**Hand-over note: keyed ball-knob set for house doors**

The customer supplies house builders and renovators. They want a ball-knob door set with a latch, a key outside and a turn button inside, for back doors, side doors and garden studios. Escape doors are excluded. Volume is 200,000 sets a year.

**Doors, already cut**
- Cross bore 54 mm, edge bore 25.4 mm.
- Thickness 35 to 45 mm. Backset 60 or 70 mm, and one set must suit both.
- Edge recess for a 57 x 25.4 mm plate with 6.35 mm corners. Screws are 41.3 mm apart, in door and frame.
- Gap between door and frame 3 to 5 mm.

**Size**
- Knob 44 to 55 mm across.
- The cover on the door is 58 to 72 mm across, to hide the bore and old marks.
- Nothing stands more than 80 mm off the door, key removed.

**Use**
- Either knob, turned either way, opens within 80 degrees and 1 N m. The latch then stands out 1 mm at most.
- At rest the latch stands out at least 11 mm.
- The door latches with a 20 N push.
- Pushed back with a card on a shut door, the latch still stands out 7 mm.
- The button needs no more than 0.15 N m.
- At least 5,000 different keys.
- 200,000 openings.
- The outside sees damp and cold under a porch; the inside is dry.

**Customer's test sheet, fixed values**
- Locked outside knob: 13.5 N m.
- Pull on the outside knob: 1,100 N.

**Our side**
The maker is a pressed-metal hardware shop. Its presses take strip up to 3 mm. Bench assembly is by hand, and the householder has only a screwdriver, so the set must arrive as a few finished units.

## Design

**What the brief comes down to**

Three loads set the sizes: 13.5 N m on a locked knob, 1,100 N of pull, and 200,000 openings. Two bores set the room: 54 mm across the door and 25.4 mm in from its edge.

**1. The key goes into the knob**

A cylinder beside the knob would sit in the ring between knob and cover. At the brief's limits that ring is (72 - 44) / 2 = 14 mm wide. A 12.7 mm plug bore with 2 mm walls needs 16.7 mm. So the cylinder goes into the ball, on the axis.
- The ball is 49 mm across and the cover, or rose, 65 mm.
- The inside button ends 68.5 mm from the door.
- Five pins in six lengths give 6^5 = 7,776 keys. Four would give 1,296.

**2. A ball in two drawn halves**

Bulging the ball from a tube the size of its 24.2 mm neck would double the circumference, far beyond what mild steel stretches. I draw a 0.6 mm front shell and a 0.8 mm shank, weld them at the widest line and dress the seam before coating.

The shank is dimpled into four windows of a rolled and welded sleeve, 22.4 mm outside. The sleeve turns in the rose's neck and in a 2 mm liner behind the rose.

**3. Carrying the pull**

A C-ring in two slots of the sleeve bears on the liner. Two 6 mm posts, staked to the outside liner 42 mm apart, take M4 screws from inside.
- At the dimples, 1,100 N / (4 x 0.4 x 5 mm) = 138 MPa.
- In a 45 mm door the screws still hold over 6 mm of thread.

**4. One spindle, one return spring**

An 8 mm square tube joins both knobs and the latch hub. One torsion spring on the outside unit centres everything. Lobes on the drive cap (outside) and drive plate (inside) stop the turn at the posts, after 65 and 67 degrees. The extra 2 degrees take up the inside knob's play on the spindle.

A divided spindle would leave the inside knob free when locked, but adds pieces and a joint at the hub. Escape doors are excluded, so I accept that both knobs lock together.

**5. Locking**

The button turns a flat bar inside the spindle. The bar turns a face cam, which pushes a slide along slots in the outside sleeve into notches of the fixed liner. The key turns the same cam, with a quarter turn of lost motion, so the button works without a key.
- Slide in the sleeve: 13,500 / (2 x 10.6) / (1.2 x 2.5) = 212 MPa, in S355 strip.
- Spindle, loaded from inside: 13,500 / (2 x 46 x 1.2) = 122 MPa shear, equal to about 212 MPa in tension.
- Button: 6.6 N of spring x 8.8 mm x tan(33 degrees + 10 degrees of friction) = 0.054 N m.

**6. A latch that a card can't push back**

A second, solid bolt would need a bore that these doors lack. Instead a half-round plunger lies beside the spring bolt. The strike's opening is 13.3 mm wide. It admits the 12.5 mm bolt but holds the plunger in. The plunger's ramp then lets a stop plate drop behind the bolt.

The toe stands 3.2 mm behind the bolt's ledge, so a pushed bolt still projects 12.5 - 3.2 = 9.3 mm. Turning a knob lifts the plate first, by a ramp on the retractor.

**7. Drawing the bolt, at two backsets**

A foot of the hub pushes a lug of the retractor. At 65 degrees the travel is 12 cos 59° + 1.3 + 4.9 = 12.4 mm of the 12.5 mm throw.

For 70 mm the hub slides 10 mm to a second pair of lugs, and a plastic locator holds it there. Barrel and bolt stay the same. Over its lugs the latch measures 24.8 mm, close to the 25.4 mm bore.

**Making**
- Roses, liners, ball parts and barrel: deep drawn, then trimmed and pierced. Each keeps one sheet thickness and round corners.
- Drive parts, side plates, strike, retractor and stop plate: progressive dies, strip of 1 to 2.5 mm. The retractor is hardened C45 and the stop plate is case-hardened, because both slide at every opening.
- Bolt, plunger, button, cam and cylinder body: zinc die castings with draft. The cylinder is bored and drilled afterwards.
- Sleeve: stamped flat, rolled and welded. Spindle: sawn from drawn tube. Posts: cold-headed, drilled and tapped.
- Flat pieces such as bar, slide and faceplate: blanked. The key is blanked, then milled.
- Hub: sintered and hardened, pressed in one direction.
- Locator: moulded acetal.
- Plug: turned, milled and broached brass. Springs: coiled wire.
- Finish: black paint over zinc on visible steel, chrome on bolt and plunger. The strike is stainless steel, polished and unpainted.
- Bought: pins, plug clip, bolt pin, M4 screws and wood screws.

I check the fit on a bored 35 mm cherry board, which isn't sold.

**Assembly**
1. Close the side plates round retractor, hub and locator; stake them into the barrel.
2. Add stop plate, springs, plunger and greased bolt; drive the bolt pin; stake on the faceplate.
3. Fit plug, clip, pins and springs to the cylinder; stake its cover.
4. Stake the posts; crimp each rose over its liner.
5. Weld and coat the balls. Fit cylinder or button and the sleeve; dimple the shank onto the sleeve; add the face cap and close the ball's lip. Outside, add shield, bar and cam.
6. Pass each sleeve through its rose; add the C-ring, and outside the slide and springs; stake on the drive plate, or outside the drive cap with its spindle already staked in.
7. At the door: latch and strike with their wood screws, outside unit, inside unit, two M4 screws.

**Check against the brief**

| Target | Verdict |
|---|---|
| Bores, 60 and 70 mm backset | met; liner tabs 53.2 mm across, latch 24.8 mm |
| Doors 35 to 45 mm | met for reach; see the stop below |
| Gap 3 to 5 mm | at 5 mm the bolt enters the strike by 12.5 - 5 = 7.5 mm, and the stop plate catches the ledge by about 0.7 mm as drawn; to be tested with play |
| Edge plate and screw pitch | outline and pitch met; plate, flange and staked pegs need a recess 3.2 mm deep, and the brief gives no depth, so the customer must be asked |
| Knob, cover, projection | met: 49, 65 and 68.5 mm |
| Latch out 11 mm | met, 12.5 mm |
| Drawn to 1 mm within 80 degrees | 0.1 mm as drawn; an estimated 0.9 mm with all play; to be tested |
| Opening 1 N m | springs need 0.25 + 8 N x 10.3 mm = 0.33 N m; friction to be tested |
| Latching 20 N | estimated 6 N greased, 10 N on a dry strike, 14 N at a friction of 0.5, see below; wear to be tested |
| Card push, 7 mm left | met, 9.3 mm |
| Button 0.15 N m | met, about 0.054 N m at the cam's ramps; the margin covers the slide's friction in its slots |
| 5,000 keys | met, 7,776 |
| 13.5 N m locked | 212 MPa against 355 MPa yield; but 13,500 / (4 x 11 x 0.4 x 5.5) = 139 MPa at the dimples, where DC01 is sure of only 140 MPa; deeper dimples to be worked out, then tested |
| 1,100 N pull | 138 MPa at the dimples, again against 140 MPa, so they need the same change; liner bending to be tested |
| 200,000 openings, damp and cold | to be tested; nothing is sealed |
| Strip up to 3 mm, few units | met: 2.5 mm; three units, a strike and six screws; bench time for 200,000 sets a year isn't worked out yet |

**Weak spots**
- With the bolt jammed, the retractor starts to bend at an estimated 14 N m.
- In a 45 mm door the inside lobes overlap the posts by only 0.3 mm, on their rounded ends, and may slip past. The drive cap's lobes still stop the spindle. This stays open: the posts must grow by 1 mm, which a 35 mm door just allows.
- The ball overhangs the screws by 3.5 mm, so the screwdriver must lean.
- The cylinder is closed into the ball and can't be rekeyed.
- Resistance to blows on the door is unproven, and needs a test before release.

A painted strike, once scored and dry, may need about 40 N to latch, which misses the 20 N. So the strike is of polished stainless steel, which is dearer but has no paint to score. The springs press the bolt on its 25° lip with up to 8 N, and the bolt's greased guides carry up to twice the push at a friction of 0.1. With a friction of 0.5 (27°) on the dry lip, latching takes 8 x tan(52°) / (1 - 2 x 0.1 x tan(52°)) = 14 N. That sum can't show wear, so before release the strike must be tested to latch within 20 N, dry and after 200,000 closings.

design.py (build123d, millimetres) builds the pieces and their assembly, and ends with product, the parts list, where each made piece names the folder of its shop programs. Its other words: bodies: what moves as one, the first standing still; joins: how the copies of a body hold; joints: a tree, each at 0 in the pose drawn; holds_by: the pair that keeps a setting, or hand, or load; stops: copies that meet at the end of a range; followers: pushed along until they touch; springs: their two ends; order: each copy with the way it comes from, and how far; show: about six seconds of the product at work; comes_out: pulls right out; beside: lies by the product; window: a spring in windows of both bodies; pushed: stays until it is moved on; yearly: how many are made in a year; spec: the ratings, loads, sizes and flows of such a product; aside: pushed off its place meanwhile. Part 1 of 2:

FILE: design.py
"""Keyed ball knob set with turn button and tubular deadlatch."""
from math import acos, asin, copysign, cos, degrees, radians, sin, tan

from build123d import *


# Door, prepared to ANSI A115.2 for a bored lock
BACKSET, CROSS_BORE, EDGE_BORE = 60, 54, 25.4
DOOR_T, AXIS_Z = 35, 110  # thickness and half height of the sample
FACE_W, FACE_H, FACE_R, FACE_T, FACE_PITCH = 25.4, 57, 6.35, 2, 41.3  # faceplate
WOOD_D, WOOD_L, WOOD_HEAD, WOOD_PILOT, FACE_HOLE = 4, 20, 8, 2.8, 5.6  # wood screws

# Sheet, play and draft
SHELL_T, CUP_T, CASE_T, STRIP_T, PLATE_T, LINER_T, DRIVE_T = 0.6, 0.8, 1, 1.2, 1.5, 2, 2.5
STRIP_BEND, DRIVE_BEND, CORNER, BLEND = 0.6, 2, 0.8, 0.4
PLAY, DRAFT, LONG_DRAFT, CORE_DRAFT, OPEN_DRAFT, DRILL_POINT = 0.1, 1, 0.75, 1.5, 3, 0.3
STAKE_H, STAKE_OVER, STAKE_SPARE = 0.6, 0.4, 0.75  # heads of staked tabs

# Knob units: z runs outward from the door's face
ROSE_R, RIM_Z, BEAD_R, BEAD_Z = 32.5, 6, 30.5, 9.5
FIELD_R, FIELD_Z, FIELD_SLOPE, FLARE = 26.3, 8.5, 18, 6
BALL_R, BALL_Z, BALL_ARC, LIP_ANGLE = 24.5, 46, 17, 63
DISH_R, CREST_R, CREST_Z, SEAM_R, SEAM_Z = 11.6, 14.1, 62.9, 15.1, 60.4
BUTTON_R, BUTTON_Z = 9.25, 60.5
FIN_W, FIN_Z, FIN_BLEND, FIN_CROWN, FIN_EDGE = 4, 68.5, 3, 45, 0.6
SCREW_X, DIMPLE_D, DIMPLE_HOLE = 21, 8, 5.6
SCREW_D, SCREW_L, SCREW_HEAD, SCREW_K, SCREW_DOME = 4, 22, 7.5, 2.2, 1  # DIN 966
NECK_R, NECK_Z, HEM, HEM_R, WAIST_R, FACE_CAP_R = 14, 20, 2.8, 1.6, 3, 16.2  # backs of the shells
PILOT_R, PILOT_Z, PILOT_ANGLE, WINDOW_ANGLE = 26.6, -2, 20, 30  # tabs of the liner that enter the cross bore
BORE_R, SLEEVE_Z, LINER_Z, CAP_Z = 10, 58, 7.2, -3.8  # sleeve, and where liner and drive cap sit on it
SLOT_ANGLE, BIBLE_ANGLE, TAB_ANGLE, RING_ANGLE, SEAM_ANGLE = 32, 40, 22, 66, 0.5  # widths round the sleeve
DENT_ANGLE, DENT_Z, DENT_L, DENT = 26, 22, 5.5, 0.5  # dents that key the shank to the sleeve
POST_R, POST_END, TENON_R, TENON_L, COLLAR_R, COLLAR_T = 3, -39, 2.4, 4, 3.75, 0.8  # posts
POST_TAP, POST_DRILL, TAP_DRILL = 18, 20, 3.3  # M4 thread in the posts
RING_R, RING_W, RING_T, RING_FLATS, RING_MOUTH = 14.3, 2.5, 0.8, 19, 18  # C-ring
CAP_R, LOBE_R, EAR_X, EAR_W, EAR_Z = 15, 22.5, 17.4, 5.7, 4.1  # drive cap and plate
WIRE, COIL_R, COILS, COIL_PITCH, PRELOAD = 1.4, 12.9, 3.5, 1.65, 45  # return spring
LEG_BEND, LEG_L, LEG_Z = 2.8, 7.5, 3.2  # its legs
SPINDLE, SPINDLE_T, SPINDLE_R, SPINDLE_L, SPINDLE_EYE = 8, 1.2, 1.2, 48, 5.2
BAR_W, BAR_HEAD, BAR_END = 4.5, 7, -87  # locking bar
SLIDE_T, SLIDE_W, SLIDE_L, SLIDE_R, SLIDE_HOLE, SLIDE_Z, NOTCH_W = 2.5, 5, 27, 7, 5, 8, 6.8  # lock slide
CAM_LIFT, CAM_RAMP, DETENT, CAM_Z, CAM_FLOOR, CAST_WALL, RIB_X = 3.1, 33, 0.6, 28, 3, 2, (-7.8, -1.5)  # lock cam
STOP_ANGLE, STOP_H, STEM_W, STEM_T, STEM_Z, STEM_END, FUNNEL = 16, 2.4, 10.5, 5.5, 36, 4.5, 1  # stops and stem of the button
TURN, QUARTER, KEY_TURN, BACKLASH = 65, 90, 92, 2  # travel of knob, button and key, and the inside knob's play on the spindle

# Pin tumbler cylinder and key
CYLINDER_Z, CYLINDER_BORE, BIBLE_W, BIBLE_Y = 35, 12.7, 6.8, 17.2
COVER_W, COVER_L, COVER_T = 4, 20.5, 0.5
PLUG_R, PLUG_HEAD_R, PLUG_Z, PLUG_REAR, PLUG_CHAMFER, LUG_Y, SHIELD_T = 6.3, 7.5, 62, 32, 0.4, 3.8, 1
CLIP_D, CLIP_OD, CLIP_T, CLIP_GROOVE = 9, 18.5, 1.1, 1.15  # DIN 6799 clip
PIN_Z, PIN_PITCH, CHAMBER_D, CHAMBER_Y = 54.5, 4, 3.1, -1.5  # the pins' play takes up the plug's end play
PIN_R, PIN_TIP, DRIVER_L, PIN_L = 1.46, 0.3, 4.57, [4.37, 4.95, 5.54, 6.12, 6.71, 7.29]  # KW1 pins: driver, and key pins No. 1 to 6
KEY_T, KEY_BACK, KEY_TOP, KEY_TIP, BOW_R, BOW_HOLE = 2, -6.2, 2.3, 32.5, 11, 4.5
WARD_W, WARD_DEPTH, RUN_OUT, WARDS = 1.5, 0.7, 10, [(1, -4.6), (-1, -2.4)]
CODE = [2, 5, 3, 6, 4]  # each set is pinned, and its keys are cut, to one of 6 ** 5 codes

# Latch: the origin is on the knob's axis, in the middle of the door
THROW, BOLT_R, BOLT_FLAT, BOLT_BACK, BOLT_CROWN = 12.5, 9.25, -5, 7.5, 40
HIP_L, HIP_Y, HIP_R, BEVEL_L = 3, 4.5, 8, 10.5  # the bevel, which faces the outside
PLUNGER_R, PLUNGER_Y, PLUNGER_THROW = 3, -6.3, 11.5
BARREL_R, BARREL_X, FLANGE_HOLE = 11.1, -25.5, 4.5
PEGS, PEG_D, PEG_HOLE, PEG_RELIEF = [(8, 15), (-8, -15)], 2.8, 3, 4.5  # pegs of the faceplate
BOLT_REAR, PAD_X, POCKET_X, POCKET_R, SPRING_Y = -41, -48, -59.5, 3.7, 3.5  # the bolt's tail and spring pocket
LEDGE_X, LANE_Y, LANE_Z, GROOVE_Z, SLOT_GAP = -47, 5.1, 4.7, -4.1, 0.8  # its room for stop plate, plunger and retractor
BLOCK_X, BLOCK_L, BLOCK_W, TAIL_R, RAMP_Y = -56.5, 3, 4.2, 1.5, -8  # the plunger's block, spring rod and ramp
HOOK_X, HOOK_Z, HOOK_D, HOOK_L, LOST = -49.7, -5.5, 2, 12, 9.5  # the bolt's pin and its lost motion
TOE_X, TOE_L, TOE_Y, LIFTED, DROP = -43.8, 2, -7, 6, 1.8  # toe of the stop plate
STRUT_Y, PIVOT_Y, PIVOT_W, PIVOT_L, HEEL_Y, HEEL_L = -1, -0.1, 3.2, 3, 4.8, 2  # its strut and pivot
CHEEK_X, CHEEK_L, CHEEK_Z, SPIGOT_L, SPIGOT_W, GUIDE_W = -32.7, 3, -3.2, 4, 4.2, 2  # its spring seat and guide tab
CREST_X, PLUNGER_RAMP, RETRACTOR_RAMP = -45, 25, 35  # slopes that lift it
CASE_MID, CASE_Y, CASE_Z, CASE_X, SHIFT = 0.5, 4, 11, 24.2, 10  # side plates, and the step to the 70 mm backset
TENONS, REAR_TENON = [(-5, -2.5), (2.5, 5)], (5.5, 8.5)  # their tabs
LOCATOR_R, LOCATOR_T, BARB, NOTCH_L, NOTCH_Z = 10, 2, 0.4, 5, 9.5  # backset locator and its notches
HUB_R, HUB_L, FOOT_Y, FOOT_R, FOOT_T, FOOT_W, FOOT_LEAN, FOOT_SPAN, NOSE_R = 6.7, 14, 1.2, 12, 2.2, 10, 34, 17, 1.3  # hub
RETRACTOR_Y, RETRACTOR_T, TONGUE_X, TONGUE_Z, FORK_X = -3.3, 2, -54, 7.3, 10
CURL_X, CURL_R, CURL_ANGLE, LUG_X, LUG_W = -24.5, 3, 53, -4.9, 3  # its curled edges and their lugs
STRIKE_W, STRIKE_HOLE, TANG_W, TANG_Z, TANG_BEND = 28.5, (-8, 6, -12, 12, 2), 6, 6, 1  # strike
LIP_W, LIP_X, LIP_R, LIP_TURN, LIP_END = 32, 17.5, 10, 25, 38  # its lip

# Compression springs: wire, outside, active coils, free length
SPRINGS = {"bolt": (0.5, 5.8, 20, 39), "plunger": (0.35, 4.2, 26, 44), "lock": (0.9, 13, 3.5, 15), "pin": (0.2, 2.6, 11, 11)}

SLEEVE_R, FLANGE_R = BORE_R + STRIP_T, BORE_R - 2 * PLAY
BEARING_R, EYE_R = SLEEVE_R + 2 * PLAY, BUTTON_R + 2 * PLAY
LINER_BACK, SEAT_Z, WINDOW_R = LINER_Z - LINER_T, LINER_Z + CUP_T, PILOT_R - 2 * LINER_T
SCREW_Z = SEAT_Z - (DIMPLE_HOLE - SCREW_D) / 2 + SCREW_K
RING_Z = LINER_BACK - PLAY - RING_T
CLIP_Z, PLUG_END, SHIELD_Z = CYLINDER_Z - PLAY - CLIP_T, CAM_Z + PLAY, PLUG_REAR - PLAY - SHIELD_T
ROOTS = {cut: PLUG_R - length for cut, length in enumerate(PIN_L, 1)}
PINS = [PIN_Z - k * PIN_PITCH for k in range(len(CODE))]
FACE_X, WALL_X, TAIL_OUT = FACE_T - BACKSET, BARREL_X - CUP_T, BARREL_R - CUP_T - 2 * PLAY
CURLS = [(CURL_X, FORK_X, CURL_ANGLE), (LUG_X, LUG_X + LUG_W, 90), (LUG_X + SHIFT, FORK_X, 90)]  # from, to, angle
LEG_ANGLE = degrees(asin((POST_R + WIRE / 2 - LEG_BEND) / (COIL_R + LEG_BEND)))
COIL_H = COIL_PITCH * (COILS + LEG_ANGLE / 180)
FITTED = {"bolt": CHEEK_X - POCKET_X, "plunger": WALL_X - BLOCK_X - BLOCK_L, "lock": SLIDE_Z - CAP_Z, "pin": BIBLE_Y - PLUG_R - DRIVER_L}
UP = (Align.CENTER, Align.CENTER, Align.MIN)


def polar(r, angle, x=0, y=0):
    return x + r * cos(radians(angle)), y + r * sin(radians(angle))


def box(x0, x1, y0, y1, r=0):
    return [(x0, y0, r), (x1, y0, r), (x1, y1, r), (x0, y1, r)]


def outline(rows):
    """A face through corners (x, y) or (x, y, radius)."""
    corners = []
    for a, b, c in zip(rows[-1:] + rows, rows, rows[1:] + rows[:1]):
        p = Vector(b[:2])
        back, on = (Vector(a[:2]) - p).normalized(), (Vector(c[:2]) - p).normalized()
        cut = sum(b[2:]) / tan(radians(back.get_angle(on) / 2))
        corners.append((p + back * cut, p + on * cut, -back))
    with BuildSketch() as sketch:
        with BuildLine():
            for (start, end, way), (following, _, _) in zip(corners, corners[1:] + corners[:1]):
                if start != end:
                    TangentArc(start, end, tangent=way)
                if end != following:
                    Line(end, following)
        make_face()
    return sketch.sketch


def behind(rows, t):
    """The other face of a sheet, t to the right of a line of corners."""
    ways = [(Vector(b[:2]) - Vector(a[:2])).normalized() for a, b in zip(rows, rows[1:])]
    other = []
    for row, a, b in zip(rows, ways[:1] + ways, ways + ways[-1:]):
        p = Vector(row[:2]) + (a + b).cross(Vector(0, 0, t)) / (1 + a.dot(b))
        other.append((p.X, p.Y, *[r + t * copysign(1, a.cross(b).Z) for r in row[2:]]))
    return other


def sheet(rows, t):
    return rows + behind(rows, t)[::-1]


def turned(rows, angle=360):
    """A profile of (r, z) corners, revolved evenly to both sides of +x."""
    with BuildPart() as part:
        with BuildSketch(Plane.XZ.rotated((0, 0, -angle / 2))):
            add(outline(rows))
        revolve(axis=Axis.Z, revolution_arc=angle)
    return part.part


def prism(rows, axis, start, end, taper=0):
    """An outline on the other two axes, extruded from start to end along "x", "y" or "z"."""
    plane, way = {"x": (Plane.YZ, 1), "y": (Plane.XZ, -1), "z": (Plane.XY, 1)}[axis]
    with BuildPart() as part:
        with BuildSketch(plane.offset(way * start)):
            add(outline(rows))
        extrude(amount=way * (end - start), taper=taper)
    return part.part


def on_ball(r, angle):
    """A point r from the centre of the ball's profile arc."""
    return polar(r, angle, BALL_R - BALL_ARC, BALL_Z)


def ball_corner(r, first, last):
    """The rounded corner that gives that arc between two angles."""
    return *on_ball(r / cos(radians(first - last) / 2), (first + last) / 2), r


# Outer faces of the drawn pieces, from the axis outward, but the shank's from its wide rim inward
INNER_ARC, SHANK_R = BALL_ARC - SHELL_T, SLEEVE_R + PLAY + CUP_T
WAIST = degrees(acos((SHANK_R + WAIST_R - BALL_R + BALL_ARC) / (BALL_ARC + WAIST_R)))
ROSE = [(BEARING_R, NECK_Z), (NECK_R, NECK_Z, 2.2), (NECK_R, FIELD_Z + (FIELD_R - NECK_R) * tan(radians(FIELD_SLOPE)), FLARE),
        (FIELD_R, FIELD_Z, 0.8), (FIELD_R + 0.9, BEAD_Z, 1.4), (BEAD_R, BEAD_Z, 2.6), (BEAD_R, RIM_Z, 0.5), (ROSE_R, RIM_Z, 1.4),
        (ROSE_R, 0, HEM_R), (ROSE_R - HEM, 0)]
DIMPLE = [(0, SEAT_Z), (DIMPLE_HOLE / 2 + 1.5 * PLAY, SEAT_Z), (DIMPLE_D / 2, SEAT_Z + (DIMPLE_D - DIMPLE_HOLE) / 2)]
DIMPLE += [polar(4.5, 75, *DIMPLE[-1])]
LINER = [(BEARING_R, LINER_Z), (ROSE_R - HEM_R, LINER_Z, 2 * LINER_T), (ROSE_R - HEM_R, CUP_T)]
PILOT = [(SCREW_X, LINER_Z), (PILOT_R, LINER_Z, 2 * LINER_T), (PILOT_R, PILOT_Z)]
BALL = [on_ball(BALL_ARC, LIP_ANGLE), ball_corner(BALL_ARC, LIP_ANGLE, 0), (BALL_R, BALL_Z)]
SHANK = [(BALL_R, BALL_Z), ball_corner(BALL_ARC, 0, -WAIST),
         (SHANK_R, on_ball(BALL_ARC + WAIST_R, -WAIST)[1] + WAIST_R * tan(radians(WAIST / 2)), WAIST_R), (SHANK_R, NECK_Z + 4 * PLAY)]
FACE_CAP = [(EYE_R, SLEEVE_Z + SHELL_T), (DISH_R, SLEEVE_Z + SHELL_T, SHELL_T), (CREST_R, CREST_Z, 1.1), (SEAM_R, SEAM_Z, SHELL_T), on_ball(INNER_ARC, 54)]
BARREL = [(0, BARREL_X), (BARREL_R, BARREL_X, 3 * CUP_T), (BARREL_R, FACE_X + CUP_T, 1.5), (32, FACE_X + CUP_T)]

# Outlines of flat pieces and of pierced openings
FACE = box(-FACE_W / 2, FACE_W / 2, -FACE_H / 2, FACE_H / 2, FACE_R)
MORTISE_W, MORTISE_H = FACE_W + 4 * PLAY, FACE_H + 4 * PLAY
ACCESS = box(HOOK_X - 1.5, HOOK_X + 1.5, HOOK_Z - 1.3, HOOK_Z + 1.3, 1)  # the bolt's pin is driven through here
TAB_Z, EAR_ROOT = CAP_Z - DRIVE_T, EAR_X - DRIVE_T - DRIVE_BEND
SLEEVE_TABS = (45, 4, TAB_ANGLE, TAB_Z - 1, CAP_Z)  # first angle, count, width, from, to
SLEEVE_CUTS = [(90, 1, SEAM_ANGLE, CAP_Z, SLEEVE_Z),  # the seam without its weld
               (90, 2, SLOT_ANGLE, CAP_Z, SLIDE_Z + SLIDE_T + 8 * PLAY),
               (0, 2, RING_ANGLE, RING_Z, RING_Z + STRIP_T),
               (45, 4, DENT_ANGLE, DENT_Z, DENT_Z + DENT_L),
               (90, 1, BIBLE_ANGLE, CYLINDER_Z - PLAY, SLEEVE_Z),
               (90, 2, QUARTER + STOP_ANGLE, SLEEVE_Z - STOP_H - 4 * PLAY, SLEEVE_Z)]
NOTCHES = box(-NOTCH_W / 2, NOTCH_W / 2, -RING_R, RING_R, LINER_T / 2)
SQUARE = box(*[-SPINDLE / 2, SPINDLE / 2] * 2, SPINDLE_R)
SQUARE_HOLE = box(*[-SPINDLE / 2 - PLAY, SPINDLE / 2 + PLAY] * 2, SPINDLE_R + PLAY)
BAR_SLOT = box(-BAR_W / 2 - PLAY, BAR_W / 2 + PLAY, -PLATE_T / 2 - PLAY, PLATE_T / 2 + PLAY)
BAR = [(BAR_W / 2, BAR_END, 1.5), (BAR_W / 2, CAM_Z), (BAR_HEAD / 2, CAM_Z, CORNER), (BAR_HEAD / 2, SHIELD_Z - 2 * PLAY, CORNER)]
BAR += [(-x, *rest) for x, *rest in BAR[::-1]]
STEM_WINDOW = box(-BAR_W / 2 - 0.5, BAR_W / 2 + 0.5, STEM_Z + STEM_END, SLEEVE_Z - STEM_END, BLEND)  # the bar slides here to suit the door
CHEEK_Y = SPRING_Y + STRIP_T / 2
WALL_SLOTS = [box(RETRACTOR_Y - 3 * PLAY, RETRACTOR_Y + RETRACTOR_T + 2 * PLAY, -TONGUE_Z - 4 * PLAY, TONGUE_Z + 4 * PLAY),
              box(PIVOT_Y - PLAY, PIVOT_Y + PIVOT_W + PLAY, LIFTED - PLAY, LIFTED + STRIP_T + 2 * PLAY),
              box(CHEEK_Y - STRIP_T - PLAY, CHEEK_Y + PLAY, -GUIDE_W / 2 - 4 * PLAY, GUIDE_W / 2 + 4 * PLAY),
              *[box(y - PLAY, y + CASE_T + PLAY, z0 - PLAY, z1 + PLAY) for y in (CASE_MID + CASE_Y, CASE_MID - CASE_Y - CASE_T) for z0, z1 in TENONS]]
RETRACTOR = [(HOOK_X, LIFTED, CORNER), (TONGUE_X, LIFTED - DROP, CORNER), (TONGUE_X, HOOK_Z - 1.3, CORNER),
             (HOOK_X - HOOK_D / 2, HOOK_Z - 1.3), (HOOK_X - HOOK_D / 2, HOOK_Z + 1.2, CORNER),  # notch for the bolt's pin
             (HOOK_X + HOOK_D / 2 + LOST, HOOK_Z + 1.2, CORNER), (HOOK_X + HOOK_D / 2 + LOST, -TONGUE_Z), (FORK_X, -TONGUE_Z), (FORK_X, TONGUE_Z),
             (TOE_X + TOE_L + 3, TONGUE_Z, CORNER), (TOE_X + TOE_L + 1, LIFTED - DROP, CORNER),  # notch and ramp for the stop plate
             (TOE_X - 2 * PLAY, LIFTED - DROP, CORNER), (TOE_X - 2 * PLAY - DROP / tan(radians(RETRACTOR_RAMP)), LIFTED, CORNER)]
STRUT_EDGE = CHEEK_Y - STRIP_T - STRIP_BEND
STOP_PLATE = [(TOE_X + 2 * TOE_L, STRUT_EDGE, STRIP_BEND), (TOE_X + TOE_L, CHEEK_Y, STRIP_BEND), (TOE_X, CHEEK_Y, STRIP_BEND),  # guided by the bolt's tail
              (TOE_X, TOE_Y, STRIP_BEND), (TOE_X + TOE_L, TOE_Y, STRIP_BEND), (TOE_X + TOE_L, STRUT_Y, STRIP_BEND),
              (WALL_X, STRUT_Y), (WALL_X, PIVOT_Y), (WALL_X + PIVOT_L, PIVOT_Y, STRIP_BEND), (WALL_X + PIVOT_L, PIVOT_Y + PIVOT_W, STRIP_BEND),
              (WALL_X, PIVOT_Y + PIVOT_W), (WALL_X, HEEL_Y), (WALL_X - HEEL_L, HEEL_Y, STRIP_BEND), (WALL_X - HEEL_L, STRUT_EDGE, STRIP_BEND)]
SPIGOT = [(CHEEK_X, -SPIGOT_W / 2), (CHEEK_X, SPIGOT_W / 2), *[(CHEEK_X - SPIGOT_L, side * (SPIGOT_W - 1) / 2, 1) for side in (1, -1)]]
GUIDE = [(CHEEK_X, GUIDE_W / 2), (CHEEK_X, -GUIDE_W / 2), *[(BARREL_X + 2 * PLAY, side * GUIDE_W / 2, STRIP_BEND) for side in (-1, 1)]]
EDGE_X, SEAT_X = CASE_X - CASE_T - STRIP_BEND, CASE_X - CASE_T
POST_HOLE, HUB_HOLE = 2 * POST_R + 4 * PLAY, 2 * HUB_R + 2 * PLAY
SIDE_PLATE = [(BARREL_X, CASE_Z, CORNER), (BARREL_X, -CASE_Z, CORNER), (CASE_X, -CASE_Z, CORNER), (CASE_X, -POST_HOLE / 2, CORNER),
              *[(SCREW_X - POST_HOLE / 2, side * POST_HOLE / 2, POST_HOLE / 2) for side in (-1, 1)], (EDGE_X, POST_HOLE / 2), (EDGE_X, CASE_Z)]
KEY_MID = (KEY_BACK + KEY_TOP) / 2
BOW_EYE = (KEY_MID, PLUG_Z + 20.5)
KEY = [(KEY_BACK, PINS[-1] - 0.5), (-2.5, KEY_TIP, 1), (KEY_TOP, PINS[-1] - 0.5),  # the tip passes inside the clip
       (KEY_TOP, PLUG_Z), (KEY_TOP + 2, PLUG_Z, 1), (KEY_TOP + 2, PLUG_Z + 5, 1),
       (KEY_MID + BOW_R, PLUG_Z + 10, 6), (KEY_MID + BOW_R, PLUG_Z + 26, BOW_R)]
KEY += [(2 * KEY_MID - y, *rest) for y, *rest in KEY[:2:-1]]
LIP_KNEE = LIP_X + LIP_R * tan(radians(LIP_TURN / 2))
LIP = [(STRIKE_W / 2, FACE_T), (LIP_KNEE, FACE_T, LIP_R), polar(LIP_END - LIP_KNEE, LIP_TURN, LIP_KNEE, FACE_T)]
TANG_X = 3 * PLAY - BOLT_FLAT
TANG_ROOT = TANG_X + FACE_T + TANG_BEND
TANG = [(STRIKE_W / 2, 0), (TANG_X, 0, FACE_T + TANG_BEND), (TANG_X, TANG_Z)]

# Profiles of turned and headed pieces
PLUG = [(0, PLUG_Z), (PLUG_HEAD_R, PLUG_Z), (PLUG_HEAD_R, BUTTON_Z), (PLUG_R, BUTTON_Z), (PLUG_R, PLUG_END), (0, PLUG_END)]

POST = [(0, POST_END), (POST_R, POST_END, 0.5), (POST_R, LINER_BACK - COLLAR_T, 0.2), (COLLAR_R, LINER_BACK - COLLAR_T, BLEND), (COLLAR_R, LINER_BACK, 0.3),
        (TENON_R, LINER_BACK), (TENON_R, LINER_BACK + TENON_L, 0.3), (0, LINER_BACK + TENON_L)]


def keyway(gap):
    """The blade's section, grown by gap, with a groove in each side."""
    with BuildSketch() as sketch:
        add(outline(box(-KEY_T / 2 - gap, KEY_T / 2 + gap, KEY_BACK - 2, KEY_TOP + gap)))
        with Locations([(side * (KEY_T / 2 + gap), y) for side, y in WARDS]):
            Rectangle(2 * WARD_DEPTH, WARD_W - 2 * gap, mode=Mode.SUBTRACT)
    return sketch.sketch


def make_outside_rose(rows=ROSE):
    with BuildPart() as part:
        add(turned(sheet(rows, CUP_T)))
    return part.part


def dimple():
    """The hollow and the back of a screw's seat in the rose."""
    return [turned([*rows, (0, rows[-1][1])]) for rows in (DIMPLE, behind(DIMPLE, CUP_T))]


def make_inside_rose(rows=ROSE):
    hollow, back = dimple()
    with BuildPart() as part:
        with PolarLocations(SCREW_X, 2):
            add(back)
        add(turned([*behind(rows, CUP_T / 2), (BEARING_R, -1)]), mode=Mode.INTERSECT)
        add(make_outside_rose(rows))
        with PolarLocations(SCREW_X, 2):
            add(hollow, mode=Mode.SUBTRACT)
            Hole(DIMPLE_HOLE / 2)
    return part.part


def make_rose_liner():
    """Stands in the rose's hem and takes the pull of the screws. Four tabs centre it in the cross bore; outside, its notches take the lock slide."""
    window, tab = turned(box(WINDOW_R, ROSE_R, 0, FIELD_Z), WINDOW_ANGLE), turned(sheet(PILOT, LINER_T), PILOT_ANGLE)
    with BuildPart() as part:
        add(turned(sheet(LINER, LINER_T)))
        with PolarLocations(0, 4, 45):
            add(window, mode=Mode.SUBTRACT)
            add(tab)
        add(prism(NOTCHES, "z", 0, FIELD_Z), mode=Mode.SUBTRACT)
        with PolarLocations(SCREW_X, 2):
            Hole(TENON_R + PLAY)
    return part.part


def make_ball_shell():
    """Its lip is closed over the face cap."""
    with BuildPart() as part:
        add(turned(sheet(BALL, SHELL_T)))
    return part.part


def make_face_cap():
    with BuildPart() as part:
        add(turned(sheet(FACE_CAP, SHELL_T)))
        Cylinder(FACE_CAP_R, FIN_Z, align=UP, mode=Mode.INTERSECT)
    return part.part


def make_knob_shank(staked=True):
    with BuildPart() as part:
        add(turned(sheet(SHANK, CUP_T)))
        if staked:
            bump, dent = [turned(box(r - DENT, r, DENT_Z, DENT_Z + DENT_L), DENT_ANGLE) for r in (SHANK_R - CUP_T, SHANK_R)]
            with PolarLocations(0, 4, 45):
                add(bump)
                add(dent, mode=Mode.SUBTRACT)
    return part.part


def make_sleeve(staked=True):
    """Rolled, and welded along its seam so that it carries torque as a tube."""
    with BuildPart() as part:
        add(turned(box(BORE_R, SLEEVE_R, CAP_Z, SLEEVE_Z)))
        for rows, mode in (([SLEEVE_TABS], Mode.ADD), (SLEEVE_CUTS, Mode.SUBTRACT)):
            for first, count, angle, z0, z1 in rows:
                patch = turned(box(BORE_R, SLEEVE_R, z0, z1), angle)
                with PolarLocations(0, count, first):
                    add(patch, mode=mode)
        if staked:
            split(bisect_by=Plane.XY.offset(TAB_Z))
            head = turned(box(BORE_R - 2 * STAKE_OVER, SLEEVE_R + PLAY, TAB_Z - STAKE_H, TAB_Z), TAB_ANGLE)
            with PolarLocations(0, 4, 45):
                add(head)
    return part.part


def make_c_ring():
    """Its flats slide into two slots of the sleeve and lie on the liner at both ends; the narrower mouth keeps it on."""
    with BuildPart() as part:
        with BuildSketch(mode=Mode.PRIVATE) as seat:
            Circle(BEARING_R)
            Rectangle(RING_FLATS, 2 * RING_R, mode=Mode.INTERSECT)
        with BuildSketch() as ring:
            Circle(RING_R + RING_W)
            with Locations((0, -RING_R)):
                SlotOverall(4 * RING_R, RING_MOUTH, rotation=90, mode=Mode.SUBTRACT)
            fillet(ring.vertices().group_by(Axis.Y)[0], 1)
            add(seat.sketch, mode=Mode.SUBTRACT)
        extrude(amount=RING_T)
    return part.part


def make_drive_plate(turn=TURN + BACKLASH):
    """Its lobes end the turn at the posts, and keep the knob from being fitted a quarter turn off."""
    slot = turned(box(BORE_R - PLAY, BORE_R - PLAY + DRIVE_T, TAB_Z, CAP_Z), TAB_ANGLE + 1)
    (x0, y0), (x1, y1) = [polar(r, turn, *polar(POST_R, turn + 90)) for r in (SLEEVE_R + 1, LOBE_R)]
    with BuildPart() as part:
        with BuildSketch(Plane.XY.offset(CAP_Z)):
            Circle(CAP_R)
            Rectangle(2 * EAR_ROOT, 2 * CAP_R, mode=Mode.INTERSECT)
            with PolarLocations(0, 2):
                add(outline([(x0, y0), (x1, y1, DRIVE_T / 2), (-x1, y1, DRIVE_T / 2), (-x0, y0)]))
            add(outline(SQUARE_HOLE), mode=Mode.SUBTRACT)
        extrude(amount=-DRIVE_T)
        with PolarLocations(0, 4, 45):
            add(slot, mode=Mode.SUBTRACT)
    return part.part


def make_drive_cap():
    """Carries the spindle; its ears wind the return spring."""
    ear = prism(sheet([(EAR_X, EAR_Z), (EAR_X, TAB_Z, DRIVE_T + DRIVE_BEND), (SLEEVE_R, TAB_Z)], DRIVE_T), "y", -EAR_W / 2, EAR_W / 2)
    with BuildPart() as part:
        add(make_drive_plate(TURN))
        with PolarLocations(0, 2):
            add(ear)
    return part.part


def make_return_spring():
    with BuildPart() as part:
        with BuildLine() as path:
            coil = Rot(Z=180 - LEG_ANGLE) * Edge.make_helix(COIL_PITCH, COIL_H, COIL_R, center=(0, 0, LEG_Z - COIL_H))
            add([coil.trim(k / 14, (k + 1) / 14) for k in range(14)])
            for end, side in ((0, -1), (1, 1)):
                knee = Vector(side * polar(COIL_R + LEG_BEND, LEG_ANGLE)[0], POST_R + WIRE / 2, (coil @ end).Z + side * 0.05)
                bend = TangentArc(coil @ end, knee, tangent=side * (coil % end))
                Line(knee, knee + (bend % 1) * LEG_L)
        with BuildSketch(Plane(path.wire() @ 0, z_dir=path.wire() % 0)):
            Circle(WIRE / 2)
        sweep(path=path.wire())
    return part.part


def make_spindle(staked=True):
    """Cold-drawn square tube; its end is swaged to an eye that centres the bar."""
    with BuildPart() as part:
        with BuildSketch():
            add(outline(SQUARE))
            Rectangle(SPINDLE - 2 * SPINDLE_T, SPINDLE - 2 * SPINDLE_T, mode=Mode.SUBTRACT)
        extrude(amount=-SPINDLE_L)
        if staked:
            with Locations((0, 0, CAP_Z), (0, 0, TAB_Z - STAKE_H)), PolarLocations(SPINDLE / 2, 2):
                Box(2 * STAKE_H, 3, STAKE_H, align=UP)
            with BuildSketch(Plane.XY.offset(-SPINDLE_L)):
                add(outline(SQUARE))
                Circle(SPINDLE_EYE / 2, mode=Mode.SUBTRACT)
            extrude(amount=STAKE_H)
            chamfer(part.faces().sort_by(Axis.Z).first.outer_wire().edges(), STAKE_H)
    return part.part


def make_locking_bar():
    with BuildPart() as part:
        add(prism(BAR, "y", -PLATE_T / 2, PLATE_T / 2))
    return part.part


def make_lock_slide():
    with BuildPart() as part:
        with BuildSketch() as sketch:
            Circle(SLIDE_R)
            Rectangle(SLIDE_W, SLIDE_L)
            fillet(sketch.vertices().filter_by_position(Axis.X, -SLIDE_W, SLIDE_W), CORNER)
            Circle(SLIDE_HOLE / 2, mode=Mode.SUBTRACT)
        extrude(amount=SLIDE_T)
    return part.part


def make_lock_cam():
    crest = SLIDE_Z + SLIDE_T - CAM_LIFT
    with BuildPart() as part:
        with BuildSketch(Plane.XY.offset(CAM_Z)):
            Circle(FLANGE_R)
        extrude(amount=crest - CAM_Z, taper=0.7)
        with BuildSketch(Plane.XY.offset(crest)):
            Circle(FLANGE_R - CAST_WALL)
        extrude(amount=CAM_Z - CAM_FLOOR - crest, taper=1.3, mode=Mode.SUBTRACT)
        fillet(part.edges().group_by(Axis.Z)[-2], CORNER)
        with BuildSketch(Plane.XY.offset(CAM_Z)):  # the plug's lug has a quarter turn between two ribs
            add(outline(box(*RIB_X, LUG_Y - CAST_WALL, LUG_Y - PLAY, BLEND)))
            mirror(about=Plane((0, 0, 0), z_dir=(1, -1, 0)))
        extrude(amount=SHIELD_Z - 2 * PLAY - CAM_Z)
        for axis, depth in (("y", CAM_LIFT), ("x", DETENT)):  # the slide's seats: unlocked and locked
            floor = SLIDE_W / 2 + 2 * PLAY
            mouth = floor + depth / tan(radians(CAM_RAMP))
            add(prism([(-mouth, crest), (mouth, crest), (floor, crest + depth), (-floor, crest + depth)], axis, -BORE_R, BORE_R), mode=Mode.SUBTRACT)
        add(prism(BAR_SLOT, "z", crest, CAM_Z), mode=Mode.SUBTRACT)
    return part.part


def make_turn_button():
    top, back, ceiling = SLEEVE_Z - PLAY, SLEEVE_Z - PLAY - STOP_H, BUTTON_Z - CAST_WALL
    fin = [(BORE_R, top), (BORE_R, BUTTON_Z), (FIN_W / 2 + 0.4, BUTTON_Z, FIN_BLEND), (FIN_W / 2, FIN_Z + 1)]
    stop = turned(box(BUTTON_R, SLEEVE_R, back, top), STOP_ANGLE)
    with BuildPart() as part:
        add(turned([(0, top), (BUTTON_R, top), (BUTTON_R - 0.3, FIN_Z - 0.8, 1.5), (4, FIN_Z, FIN_CROWN), (0, FIN_Z)]))
        add(prism(fin + [(-y, *rest) for y, *rest in fin[::-1]], "x", -BORE_R, BORE_R), mode=Mode.INTERSECT)
        fillet([e for e in part.edges() if abs(e.center().Y) > 1 and e.center().Z > SLEEVE_Z and e.geom_type != GeomType.LINE], FIN_EDGE)
        add(turned(box(0, FLANGE_R, back, top)))
        with PolarLocations(0, 2, 90 + QUARTER / 2):
            add(stop)
        with BuildSketch(Plane.XY.offset(back)):
            Circle(BUTTON_R - CAST_WALL)
        extrude(amount=ceiling - back, taper=4, mode=Mode.SUBTRACT)
        with BuildSketch(Plane.XY.offset(ceiling)):
            RectangleRounded(STEM_W, STEM_T, 1)
        extrude(amount=STEM_Z - ceiling, taper=0.7)
        fillet(part.edges().filter_by_position(Axis.Z, ceiling - PLAY, ceiling + PLAY), BLEND)
        add(prism(STEM_WINDOW, "y", STEM_T / 2, -STEM_T / 2, CORE_DRAFT), mode=Mode.SUBTRACT)
        add(prism(BAR_SLOT, "z", STEM_Z, SLEEVE_Z - 2 * STEM_END), mode=Mode.SUBTRACT)
        chamfer(part.faces().sort_by(Axis.Z).first.inner_wires().edges(), FUNNEL)
    return part.part


def make_post(staked=True):
    head = [(TENON_R + PLAY, LINER_BACK), (TENON_R + PLAY, LINER_Z), (TENON_R + 0.9, LINER_Z), (TENON_R + 0.9, LINER_Z + 1, 0.6), (0, LINER_Z + 1)]
    with BuildPart() as part:
        add(turned(POST[:-3] + head if staked else POST))
        add(turned(box(0, SCREW_D / 2, POST_END, POST_END + POST_TAP)), mode=Mode.SUBTRACT)
        add(turned(box(0, TAP_DRILL / 2, POST_END, POST_END + POST_DRILL)), mode=Mode.SUBTRACT)
    return part.part


def make_cylinder_body(staked=True, machined=True):
    seat = box(-COVER_W / 2, COVER_W / 2, PINS[2] - COVER_L / 2, PINS[2] + COVER_L / 2, 1)
    with BuildPart() as part:
        add(turned([(0, CYLINDER_Z), (FLANGE_R, CYLINDER_Z), (FLANGE_R, SLEEVE_Z), (BUTTON_R, SLEEVE_Z), (BUTTON_R - PLAY, BUTTON_Z, 0.6), (0, BUTTON_Z)]))
        half = [(BIBLE_W / 2, 0), (BIBLE_W / 2 - 0.3, BIBLE_Y + 2 * COVER_T)]
        add(prism(half + [(-x, y) for x, y in half[::-1]], "z", CYLINDER_Z, SLEEVE_Z))
        add(prism(seat, "y", BIBLE_Y, BIBLE_Y + 2 * COVER_T), mode=Mode.SUBTRACT)
        if staked:
            with Locations([(x, BIBLE_Y + 1.5 * COVER_T, z) for x in (-COVER_W / 2, COVER_W / 2) for z in (PINS[0] - PIN_PITCH / 2, PINS[-1] + PIN_PITCH / 2)]):
                Box(2 * STAKE_OVER, COVER_T, 3)
        if machined:
            add(turned(box(0, CYLINDER_BORE / 2, CYLINDER_Z, BUTTON_Z)), mode=Mode.SUBTRACT)
            with BuildSketch(Plane.XZ), Locations([(0, z) for z in PINS]):
                Circle(CHAMBER_D / 2)
            extrude(amount=-BIBLE_Y, mode=Mode.SUBTRACT)
    return part.part


def make_chamber_cover():
    with BuildPart() as part:
        with BuildSketch():
            RectangleRounded(COVER_W - 2 * PLAY, COVER_L - 2 * PLAY, 1)
        extrude(amount=COVER_T)
    return part.part


def make_plug():
    chamber = turned([(0, CHAMBER_Y), (CHAMBER_D / 2, CHAMBER_Y + DRILL_POINT * CHAMBER_D), (CHAMBER_D / 2, BORE_R), (0, BORE_R)])
    with BuildPart() as part:
        add(turned(PLUG))
        rims = part.edges().filter_by(GeomType.CIRCLE).sort_by(Axis.Z)
        chamfer([rims.first, rims.last], PLUG_CHAMFER)
        add(turned(box(CLIP_D / 2, BORE_R, CLIP_Z, CLIP_Z + CLIP_GROOVE)), mode=Mode.SUBTRACT)
        add(prism(box(-BORE_R, BORE_R, -BORE_R, LUG_Y), "z", CAM_Z, PLUG_REAR), mode=Mode.SUBTRACT)
        extrude(keyway(PLAY), amount=PLUG_Z, mode=Mode.SUBTRACT)
        with Locations([(0, 0, z) for z in PINS]):
            add(chamber, rotation=(-90, 0, 0), mode=Mode.SUBTRACT)
    return part.part


def make_plug_shield():
    """Turns with the plug's lug, and shuts the keyway off from cam and bar."""
    with BuildPart() as part:
        with BuildSketch(Plane.XY.offset(SHIELD_Z)) as sketch:
            Circle(PLUG_R + PLAY)
            add(outline(box(-BORE_R, BORE_R, LUG_Y - PLAY, BORE_R)), mode=Mode.INTERSECT)
            hole = sketch.face()
            Circle(FLANGE_R)
            add(hole, mode=Mode.SUBTRACT)
        extrude(amount=SHIELD_T)
    return part.part


def make_key():
    with BuildPart() as part:
        add(prism(KEY, "x", -KEY_T / 2, KEY_T / 2))
        with Locations(Plane.YZ), Locations(BOW_EYE):
            Hole(BOW_HOLE / 2)
        for side, y in WARDS:
            floor = side * (KEY_T / 2 - WARD_DEPTH)
            groove = box(floor, floor + 2 * side * RUN_OUT, 0, PLUG_Z + RUN_OUT, RUN_OUT)
            add(prism(groove, "y", y - WARD_W / 2, y + WARD_W / 2), mode=Mode.SUBTRACT)
        for z, cut in zip(PINS, CODE):
            flat, y = PIN_TIP + PLAY, ROOTS[cut]
            add(prism([(y, z - flat), (y + 4, z - flat - 4), (y + 4, z + flat + 4), (y, z + flat)], "x", -KEY_T, KEY_T), mode=Mode.SUBTRACT)
    return part.part


def make_key_pin(length):
    with BuildPart() as part:
        add(turned([(0, 0), (PIN_TIP, 0), (PIN_R, PIN_R - PIN_TIP), (PIN_R, length - 0.3), (0.6, length), (0, length)]))
    return part.part


def make_driver_pin():
    with BuildPart() as part:
        Cylinder(PIN_R, DRIVER_L, align=UP)
        chamfer(part.edges().filter_by(GeomType.CIRCLE), 0.2)
    return part.part


def make_spring(name):
    wire, outside, _, _ = SPRINGS[name]
    with BuildPart() as part:
        Cylinder(outside / 2, FITTED[name], align=UP)
        Hole(outside / 2 - wire)
    return part.part

def make_barrel():
    with BuildPart() as part:
        add(Plane.YZ * turned(sheet(BARREL, CUP_T)))
        add(prism(FACE, "x", -BACKSET, 0), mode=Mode.INTERSECT)
        add([prism(slot, "x", WALL_X, BARREL_X) for slot in WALL_SLOTS], mode=Mode.SUBTRACT)
        with BuildSketch(Plane.YZ.offset(FACE_X)):
            with GridLocations(0, FACE_PITCH, 1, 2):
                Circle(FLANGE_HOLE / 2)
            with Locations(PEGS):
                Circle(PEG_HOLE / 2)
        extrude(amount=CUP_T, mode=Mode.SUBTRACT)
        add(prism(ACCESS, "y", -BARREL_R, 0), mode=Mode.SUBTRACT)
    return part.part


def make_faceplate(staked=True):
    peg = turned([(0, 0), (PEG_D / 2, 0), (PEG_D / 2, CUP_T), (PEG_HOLE / 2 + STAKE_OVER, CUP_T), (PEG_D / 2, CUP_T + STAKE_OVER), (0, CUP_T + STAKE_OVER)])
    mark = turned(box(0, PEG_D / 2 + 2 * PLAY, -FACE_T, -FACE_T / 2))
    with BuildPart() as part:
        add(prism(FACE, "x", -BACKSET, FACE_X))
        with BuildSketch(Plane.YZ.offset(FACE_X)):
            add([bolt_section(BOLT_R + 2 * PLAY, BOLT_FLAT - 2 * PLAY, BOLT_BACK + 2 * PLAY)])
            with Locations((PLUNGER_Y + PLUNGER_R, 0)):
                SlotCenterToCenter(2 * PLUNGER_R, 2 * PLUNGER_R + 4 * PLAY)
        extrude(amount=-FACE_T, mode=Mode.SUBTRACT)
        with Locations(Plane.ZY.offset(BACKSET)), GridLocations(FACE_PITCH, 0, 2, 1):
            CounterSinkHole(FACE_HOLE / 2, WOOD_HEAD / 2, counter_sink_angle=90)
        if staked:
            with Locations(Plane.YZ.offset(FACE_X)), Locations(PEGS):
                add(peg)
                add(mark, mode=Mode.SUBTRACT)
    return part.part


def bolt_section(r, flat, back):
    with BuildSketch() as sketch:
        Circle(r)
        add(outline(box(flat, back, -BARREL_R, BARREL_R)), mode=Mode.INTERSECT)
    return sketch.sketch


def bolt_hollows():
    """Room in the bolt for stop plate, plunger, retractor and spring."""
    lane = box(-BARREL_R, LANE_Y, LANE_Z, BARREL_R + 1, 0.9)
    groove = box(-BARREL_R, RETRACTOR_Y + 1, GROOVE_Z, BARREL_R + 1, 0.9)
    bay = box(-BARREL_R, LANE_Y, GROOVE_Z, BARREL_R + 1, 0.9)
    slot = box(RETRACTOR_Y - SLOT_GAP, RETRACTOR_Y + RETRACTOR_T + SLOT_GAP, -TONGUE_Z - 6 * PLAY, LIFTED + SLOT_GAP, 1)
    with BuildPart() as part:
        add([prism(rows, "x", BOLT_REAR, floor, OPEN_DRAFT) for rows, floor in ((lane, BLOCK_X), (groove, BLOCK_X), (bay, LEDGE_X))])
        add(prism(slot, "x", BOLT_REAR, TONGUE_X - LOST - SLOT_GAP, CORE_DRAFT))
        with BuildSketch(Plane.YZ.offset(BOLT_REAR)), Locations((SPRING_Y, 0)):
            Circle(POCKET_R)
        extrude(amount=POCKET_X - BOLT_REAR, taper=CORE_DRAFT)
    return part.part


def make_latch_bolt(drilled=True):
    """Greased. The tail is widest at its end, where it runs in the barrel; the stop plate drops behind its ledge."""
    tip, slope = -BACKSET - THROW, tan(radians(LONG_DRAFT))
    flat = [(FACE_X, BOLT_FLAT), (PAD_X, BOLT_FLAT - slope * (PAD_X - FACE_X), BLEND), (PAD_X, -BARREL_R), (FACE_X, -BARREL_R)]
    with BuildPart() as part:
        with BuildSketch():
            add(outline([(BOLT_REAR, BOLT_FLAT), (tip, BOLT_FLAT, 1.2), (tip, BOLT_FLAT + 2, 1), (tip + HIP_L, HIP_Y, HIP_R),
                         (tip + BEVEL_L, BOLT_BACK + 0.5), (BOLT_REAR, BOLT_BACK + 0.5)]))
        revolve(axis=Axis((tip + BOLT_CROWN, 0, 0), (0, 1, 0)))
        with BuildSketch(Plane.YZ.offset(FACE_X)) as head:
            add(bolt_section(BOLT_R, BOLT_FLAT, BOLT_BACK))
            fillet(head.vertices(), 0.6)
        extrude(amount=tip - 1 - FACE_X, taper=LONG_DRAFT, mode=Mode.INTERSECT)
        with BuildSketch(Plane.YZ.offset(BOLT_REAR)):
            Circle(TAIL_OUT)
        extrude(amount=FACE_X - BOLT_REAR, taper=LONG_DRAFT)
        add([prism(flat, "z", -BARREL_R, BARREL_R), bolt_hollows()], mode=Mode.SUBTRACT)
        if drilled:
            with Locations(Plane.XZ), Locations((HOOK_X, HOOK_Z)):
                Hole(HOOK_D / 2)
    return part.part


def make_plunger():
    """While it stands out, its ramp holds the stop plate clear of the bolt, and its rail rests on the bolt's ledge."""
    tip, seat, flat = -BACKSET - PLUNGER_THROW, BLOCK_X + BLOCK_L, BOLT_FLAT - PLAY
    low, end = LIFTED - DROP - 2 * PLAY, TOE_X + TOE_L + 0.8
    clear, sole = BLOCK_W / 2 + 2 * PLAY, GROOVE_Z + PLAY
    ramp = [(BLOCK_X, clear), (end, clear, BLEND), (end, LIFTED, BLEND), (CREST_X, LIFTED),
            (CREST_X - (LIFTED - low) / tan(radians(PLUNGER_RAMP)), low), (BLOCK_X, low, BLEND)]
    rail = [(BLOCK_X, clear), (BLOCK_X, sole + 1), polar(14, 180 - OPEN_DRAFT, BOLT_REAR, sole), (BOLT_REAR, sole, BLEND),
            (BOLT_REAR, -clear, BLEND), (seat, -clear), (seat, clear)]
    rod = turned([(0, tip), (PLUNGER_R, tip, CORNER), (PLUNGER_R, seat), (TAIL_R, seat), (TAIL_R, WALL_X - THROW, BLEND), (0, WALL_X - THROW)])
    with BuildPart() as part:
        add(Pos(Y=PLUNGER_Y) * (Plane.YZ * rod))
        split(bisect_by=Plane.XZ.offset(-flat))
        add([prism(rows, "y", RAMP_Y, RETRACTOR_Y - 4 * PLAY) for rows in (ramp, rail)])
        add(prism(box(BLOCK_X, seat, -BLOCK_W / 2, BLOCK_W / 2), "y", PLUNGER_Y, CUP_T + 4 * PLAY - BARREL_R, DRAFT))  # runs in the barrel
    return part.part


def make_stop_plate():
    """The bolt spring presses on its cheek and tilts its toe down behind the bolt. The cheek's tab slides in the barrel's wall and keeps the toe level."""
    top = LIFTED + STRIP_T
    with BuildPart() as part:
        add(prism(STOP_PLATE, "z", LIFTED, top))
        add(prism(sheet([(STRUT_EDGE, top), (CHEEK_Y, top, STRIP_T + STRIP_BEND), (CHEEK_Y, CHEEK_Z)], STRIP_T), "x", CHEEK_X, CHEEK_X + CHEEK_L))
        add([prism(rows, "y", CHEEK_Y - STRIP_T, CHEEK_Y) for rows in (SPIGOT, GUIDE)])
    return part.part


def fork():
    """The retractor's way past the hub and the front post."""
    with BuildSketch() as sketch:
        SlotCenterToCenter(2 * THROW + 1, HUB_HOLE)
        SlotCenterToCenter(2 * (SCREW_X + THROW) + 1, POST_HOLE)
    return sketch.sketch


def make_retractor():
    """A fork round the hub. Its edges are curled up, and carry a pair of lugs for each backset."""
    inner = RETRACTOR_Y + RETRACTOR_T
    with BuildPart() as part:
        with BuildSketch(Plane.XZ.offset(-RETRACTOR_Y)):
            add(outline(RETRACTOR))
            add(fork(), mode=Mode.SUBTRACT)
        extrude(amount=-RETRACTOR_T)
        for side in (1, -1):
            for x0, x1, angle in CURLS:
                with BuildSketch(Plane.XY.offset(side * TONGUE_Z)):
                    add(outline(box(x0, x1, RETRACTOR_Y, inner)))
                revolve(axis=Axis((0, inner + CURL_R, side * TONGUE_Z), (-side, 0, 0)), revolution_arc=angle)
    return part.part


def make_hub():
    """The nose of a foot draws the retractor. At the 70 mm backset its heel sweeps the front lugs out of the other foot's way back."""
    tip = FOOT_R + NOSE_R
    nose = [(0, -FOOT_W / 2), (FOOT_R - 2, -NOSE_R, 3), (tip, -NOSE_R, NOSE_R)]
    crown = (*polar(tip / cos(radians(FOOT_SPAN / 2)), FOOT_SPAN / 2), tip)
    heel = [(*polar(y, FOOT_SPAN - 90, *polar(x, FOOT_SPAN)), *r) for x, y, *r in nose[::-1]]
    with BuildPart() as part:
        with BuildSketch(Plane.XZ):
            Circle(HUB_R)
        extrude(amount=HUB_L / 2, both=True)
        with BuildSketch(Plane.XZ):
            add(outline([*nose, crown, *heel]), rotation=90 + FOOT_LEAN)
            mirror(about=Plane.XZ)
        extrude(amount=FOOT_T / 2, both=True)
        add(prism(SQUARE_HOLE, "y", -HUB_L, HUB_L), mode=Mode.SUBTRACT)
    return part.part


def make_side_plate(staked=True):
    outer = CASE_Y + CASE_T
    over, high = (STAKE_OVER, STAKE_H) if staked else (0, STAKE_SPARE)
    with BuildPart() as part:
        with BuildSketch(Plane.XZ.offset(CASE_Y)):
            add(outline(SIDE_PLATE))
            for z0, z1 in TENONS:
                add([outline(box(WALL_X, BARREL_X, z0, z1)), outline(box(WALL_X - high, WALL_X, z0 - over, z1 + over))])
            add(outline(box(SEAT_X - PLAY, CASE_X, -REAR_TENON[1] - PLAY, PLAY - REAR_TENON[0])), mode=Mode.SUBTRACT)
            with Locations((SHIFT / 2, 0)):
                SlotCenterToCenter(SHIFT, HUB_HOLE, mode=Mode.SUBTRACT)
            with Locations((0, 0), (SHIFT, 0)):
                add(outline(box(-NOTCH_L / 2, NOTCH_L / 2, -CASE_Z - 1, -NOTCH_Z, BLEND)), mode=Mode.SUBTRACT)
                with Locations((-SCREW_X, 0)):
                    Circle(POST_HOLE / 2, mode=Mode.SUBTRACT)
        extrude(amount=CASE_T)
        add(prism(sheet([(CASE_X, CASE_Y), (CASE_X, -outer, CASE_T + STRIP_BEND), (EDGE_X, -outer)], CASE_T), "z", POST_HOLE / 2, CASE_Z))
        add(prism(box(SEAT_X, CASE_X, *REAR_TENON), "y", CASE_Y, outer))
        add(prism(box(SEAT_X, CASE_X, REAR_TENON[0] - over, REAR_TENON[1] + over), "y", outer, outer + high))
    return part.part


def make_backset_locator():
    """Snaps over the hub and keeps its feet at the lugs. Its key lies in the side plate's notch for 60 or for 70 mm."""
    face, mouth = CASE_Y - PLAY, HUB_R - BARB
    key = box(PLAY - NOTCH_L / 2, NOTCH_L / 2 - PLAY, NOTCH_Z + PLAY, CASE_Z, BLEND)
    with BuildPart() as part:
        with BuildSketch(Plane.XZ.offset(-face)):
            Circle(LOCATOR_R)
            add(outline(box(-NOTCH_L, NOTCH_L, 0, CASE_Z, CORNER)))
            Circle(HUB_HOLE / 2, mode=Mode.SUBTRACT)
            jaw = [(mouth, 0), (mouth, -HUB_R / 2), (HUB_R + 1, -HUB_R), (HUB_R + 1, -CASE_Z)]
            add(outline(jaw + [(-x, z) for x, z in jaw[::-1]]), mode=Mode.SUBTRACT)
        extrude(amount=LOCATOR_T)
        add(prism(key, "y", face, CASE_Y + CASE_T))
    return part.part


def make_strike():
    """The bolt's flat bears on the tang, which is bent to take up rattle. The hole is too narrow for bolt and plunger together."""
    with BuildPart() as part:
        with BuildSketch():
            RectangleRounded(STRIKE_W, FACE_H, FACE_R)
            add([outline(box(*STRIKE_HOLE)), outline(box(0, TANG_ROOT + FACE_T, -TANG_W / 2 - FACE_T, TANG_W / 2 + FACE_T, CORNER))], mode=Mode.SUBTRACT)
        extrude(amount=FACE_T)
        add([prism(sheet(rows, FACE_T), "y", -width / 2, width / 2) for rows, width in ((LIP, LIP_W), (TANG, TANG_W))])
        with Locations(Plane.YX), GridLocations(FACE_PITCH, 0, 2, 1):
            CounterSinkHole(FACE_HOLE / 2, WOOD_HEAD / 2, counter_sink_angle=90)
    return part.part


def make_screw(d, length, head, k, dome=0, point=0.4):
    """A countersunk screw with a cross recess; its head, k deep, has its rim at z = 0."""
    top = [(head / 2, 0), (head / 4, dome, head / 2), (0, dome)] if dome else [(0, 0)]
    shank = [(0, -length), (max(d / 2 - point, 0.15), -length), (d / 2, point - length), (d / 2, -k), (head / 2, (head - d) / 2 - k)]
    with BuildPart() as part:
        add(turned(shank + top))
        for axis in "xy":
            add(prism([(-2.2, dome), (-0.6, dome - 2.2), (0.6, dome - 2.2), (2.2, dome)], axis, -0.45, 0.45), mode=Mode.SUBTRACT)
    return part.part


def make_plug_clip():
    with BuildPart() as part:
        with BuildSketch():
            Circle(CLIP_OD / 2)
            Circle(CLIP_D / 2, mode=Mode.SUBTRACT)
            Rectangle(0.85 * CLIP_D, CLIP_OD, align=(Align.CENTER, Align.MAX), mode=Mode.SUBTRACT)
        extrude(amount=CLIP_T)
    return part.part


def make_bolt_pin():
    with BuildPart() as part:
        Cylinder(HOOK_D / 2, HOOK_L, align=UP)
        Hole(HOOK_D / 2 - 0.4)
    return part.part


def make_door_sample():
    with BuildPart() as part:
        Box(2 * BACKSET, DOOR_T, 2 * AXIS_Z)
        with Locations(Plane.XZ):
            Hole(CROSS_BORE / 2)
        with BuildSketch(Plane.YZ.offset(-BACKSET)):
            RectangleRounded(MORTISE_W, MORTISE_H, FACE_R)
        extrude(amount=FACE_T + CUP_T, mode=Mode.SUBTRACT)
        with Locations(Plane.ZY.offset(-FACE_X - CUP_T)):
            Hole(EDGE_BORE / 2, depth=BACKSET)
            with GridLocations(FACE_PITCH, 0, 2, 1):
                Hole(WOOD_PILOT / 2, depth=WOOD_L)
            with Locations([(z, y) for y, z in PEGS]):
                Hole(PEG_RELIEF / 2, depth=STAKE_H)
    return part.part


if __name__ == "__main__":
    latch, case = Location((0, 0, AXIS_Z)), Location((0, CASE_MID, AXIS_Z))
    inside = Location((0, -DOOR_T / 2, AXIS_Z), (90, 0, 0))
    outside = Rot(Z=180) * inside
    door_edge = Location((-BACKSET, 0, AXIS_Z), (90, -90, 0))
    spare = Location((0, 55, 0))
    upright, along_bolt = Rot(X=-90), Rot(Y=90)
    liner, ball, face_cap, shank, sleeve, c_ring = make_rose_liner(), make_ball_shell(), make_face_cap(), make_knob_shank(), make_sleeve(), make_c_ring()
    post, side_plate, key, driver, pin_spring = make_post(), make_side_plate(), make_key(), make_driver_pin(), make_spring("pin")
    screw, wood_screw = make_screw(SCREW_D, SCREW_L, SCREW_HEAD, SCREW_K, SCREW_DOME), make_screw(WOOD_D, WOOD_L, WOOD_HEAD, WOOD_D / 2, point=4.8)
    key_pins = {cut: [outside * Pos(0, y, z) * upright * make_key_pin(PLUG_R - y) for z, c in zip(PINS, CODE) if c == cut] for cut, y in ROOTS.items()}
    assembly = Compound(children=[
        latch * make_door_sample(),  # Door sample-1
        inside * make_inside_rose(),  # Inside rose-1
        outside * make_outside_rose(),  # Outside rose-1
        *[unit * liner for unit in (inside, outside)],  # Rose liner
        *[unit * ball for unit in (inside, outside)],  # Ball shell
        *[unit * face_cap for unit in (inside, outside)],  # Face cap
        *[unit * shank for unit in (inside, outside)],  # Knob shank
        *[unit * sleeve for unit in (inside, outside)],  # Sleeve
        *[unit * Pos(Z=RING_Z) * c_ring for unit in (inside, outside)],  # C-ring
        inside * make_turn_button(),  # Turn button-1
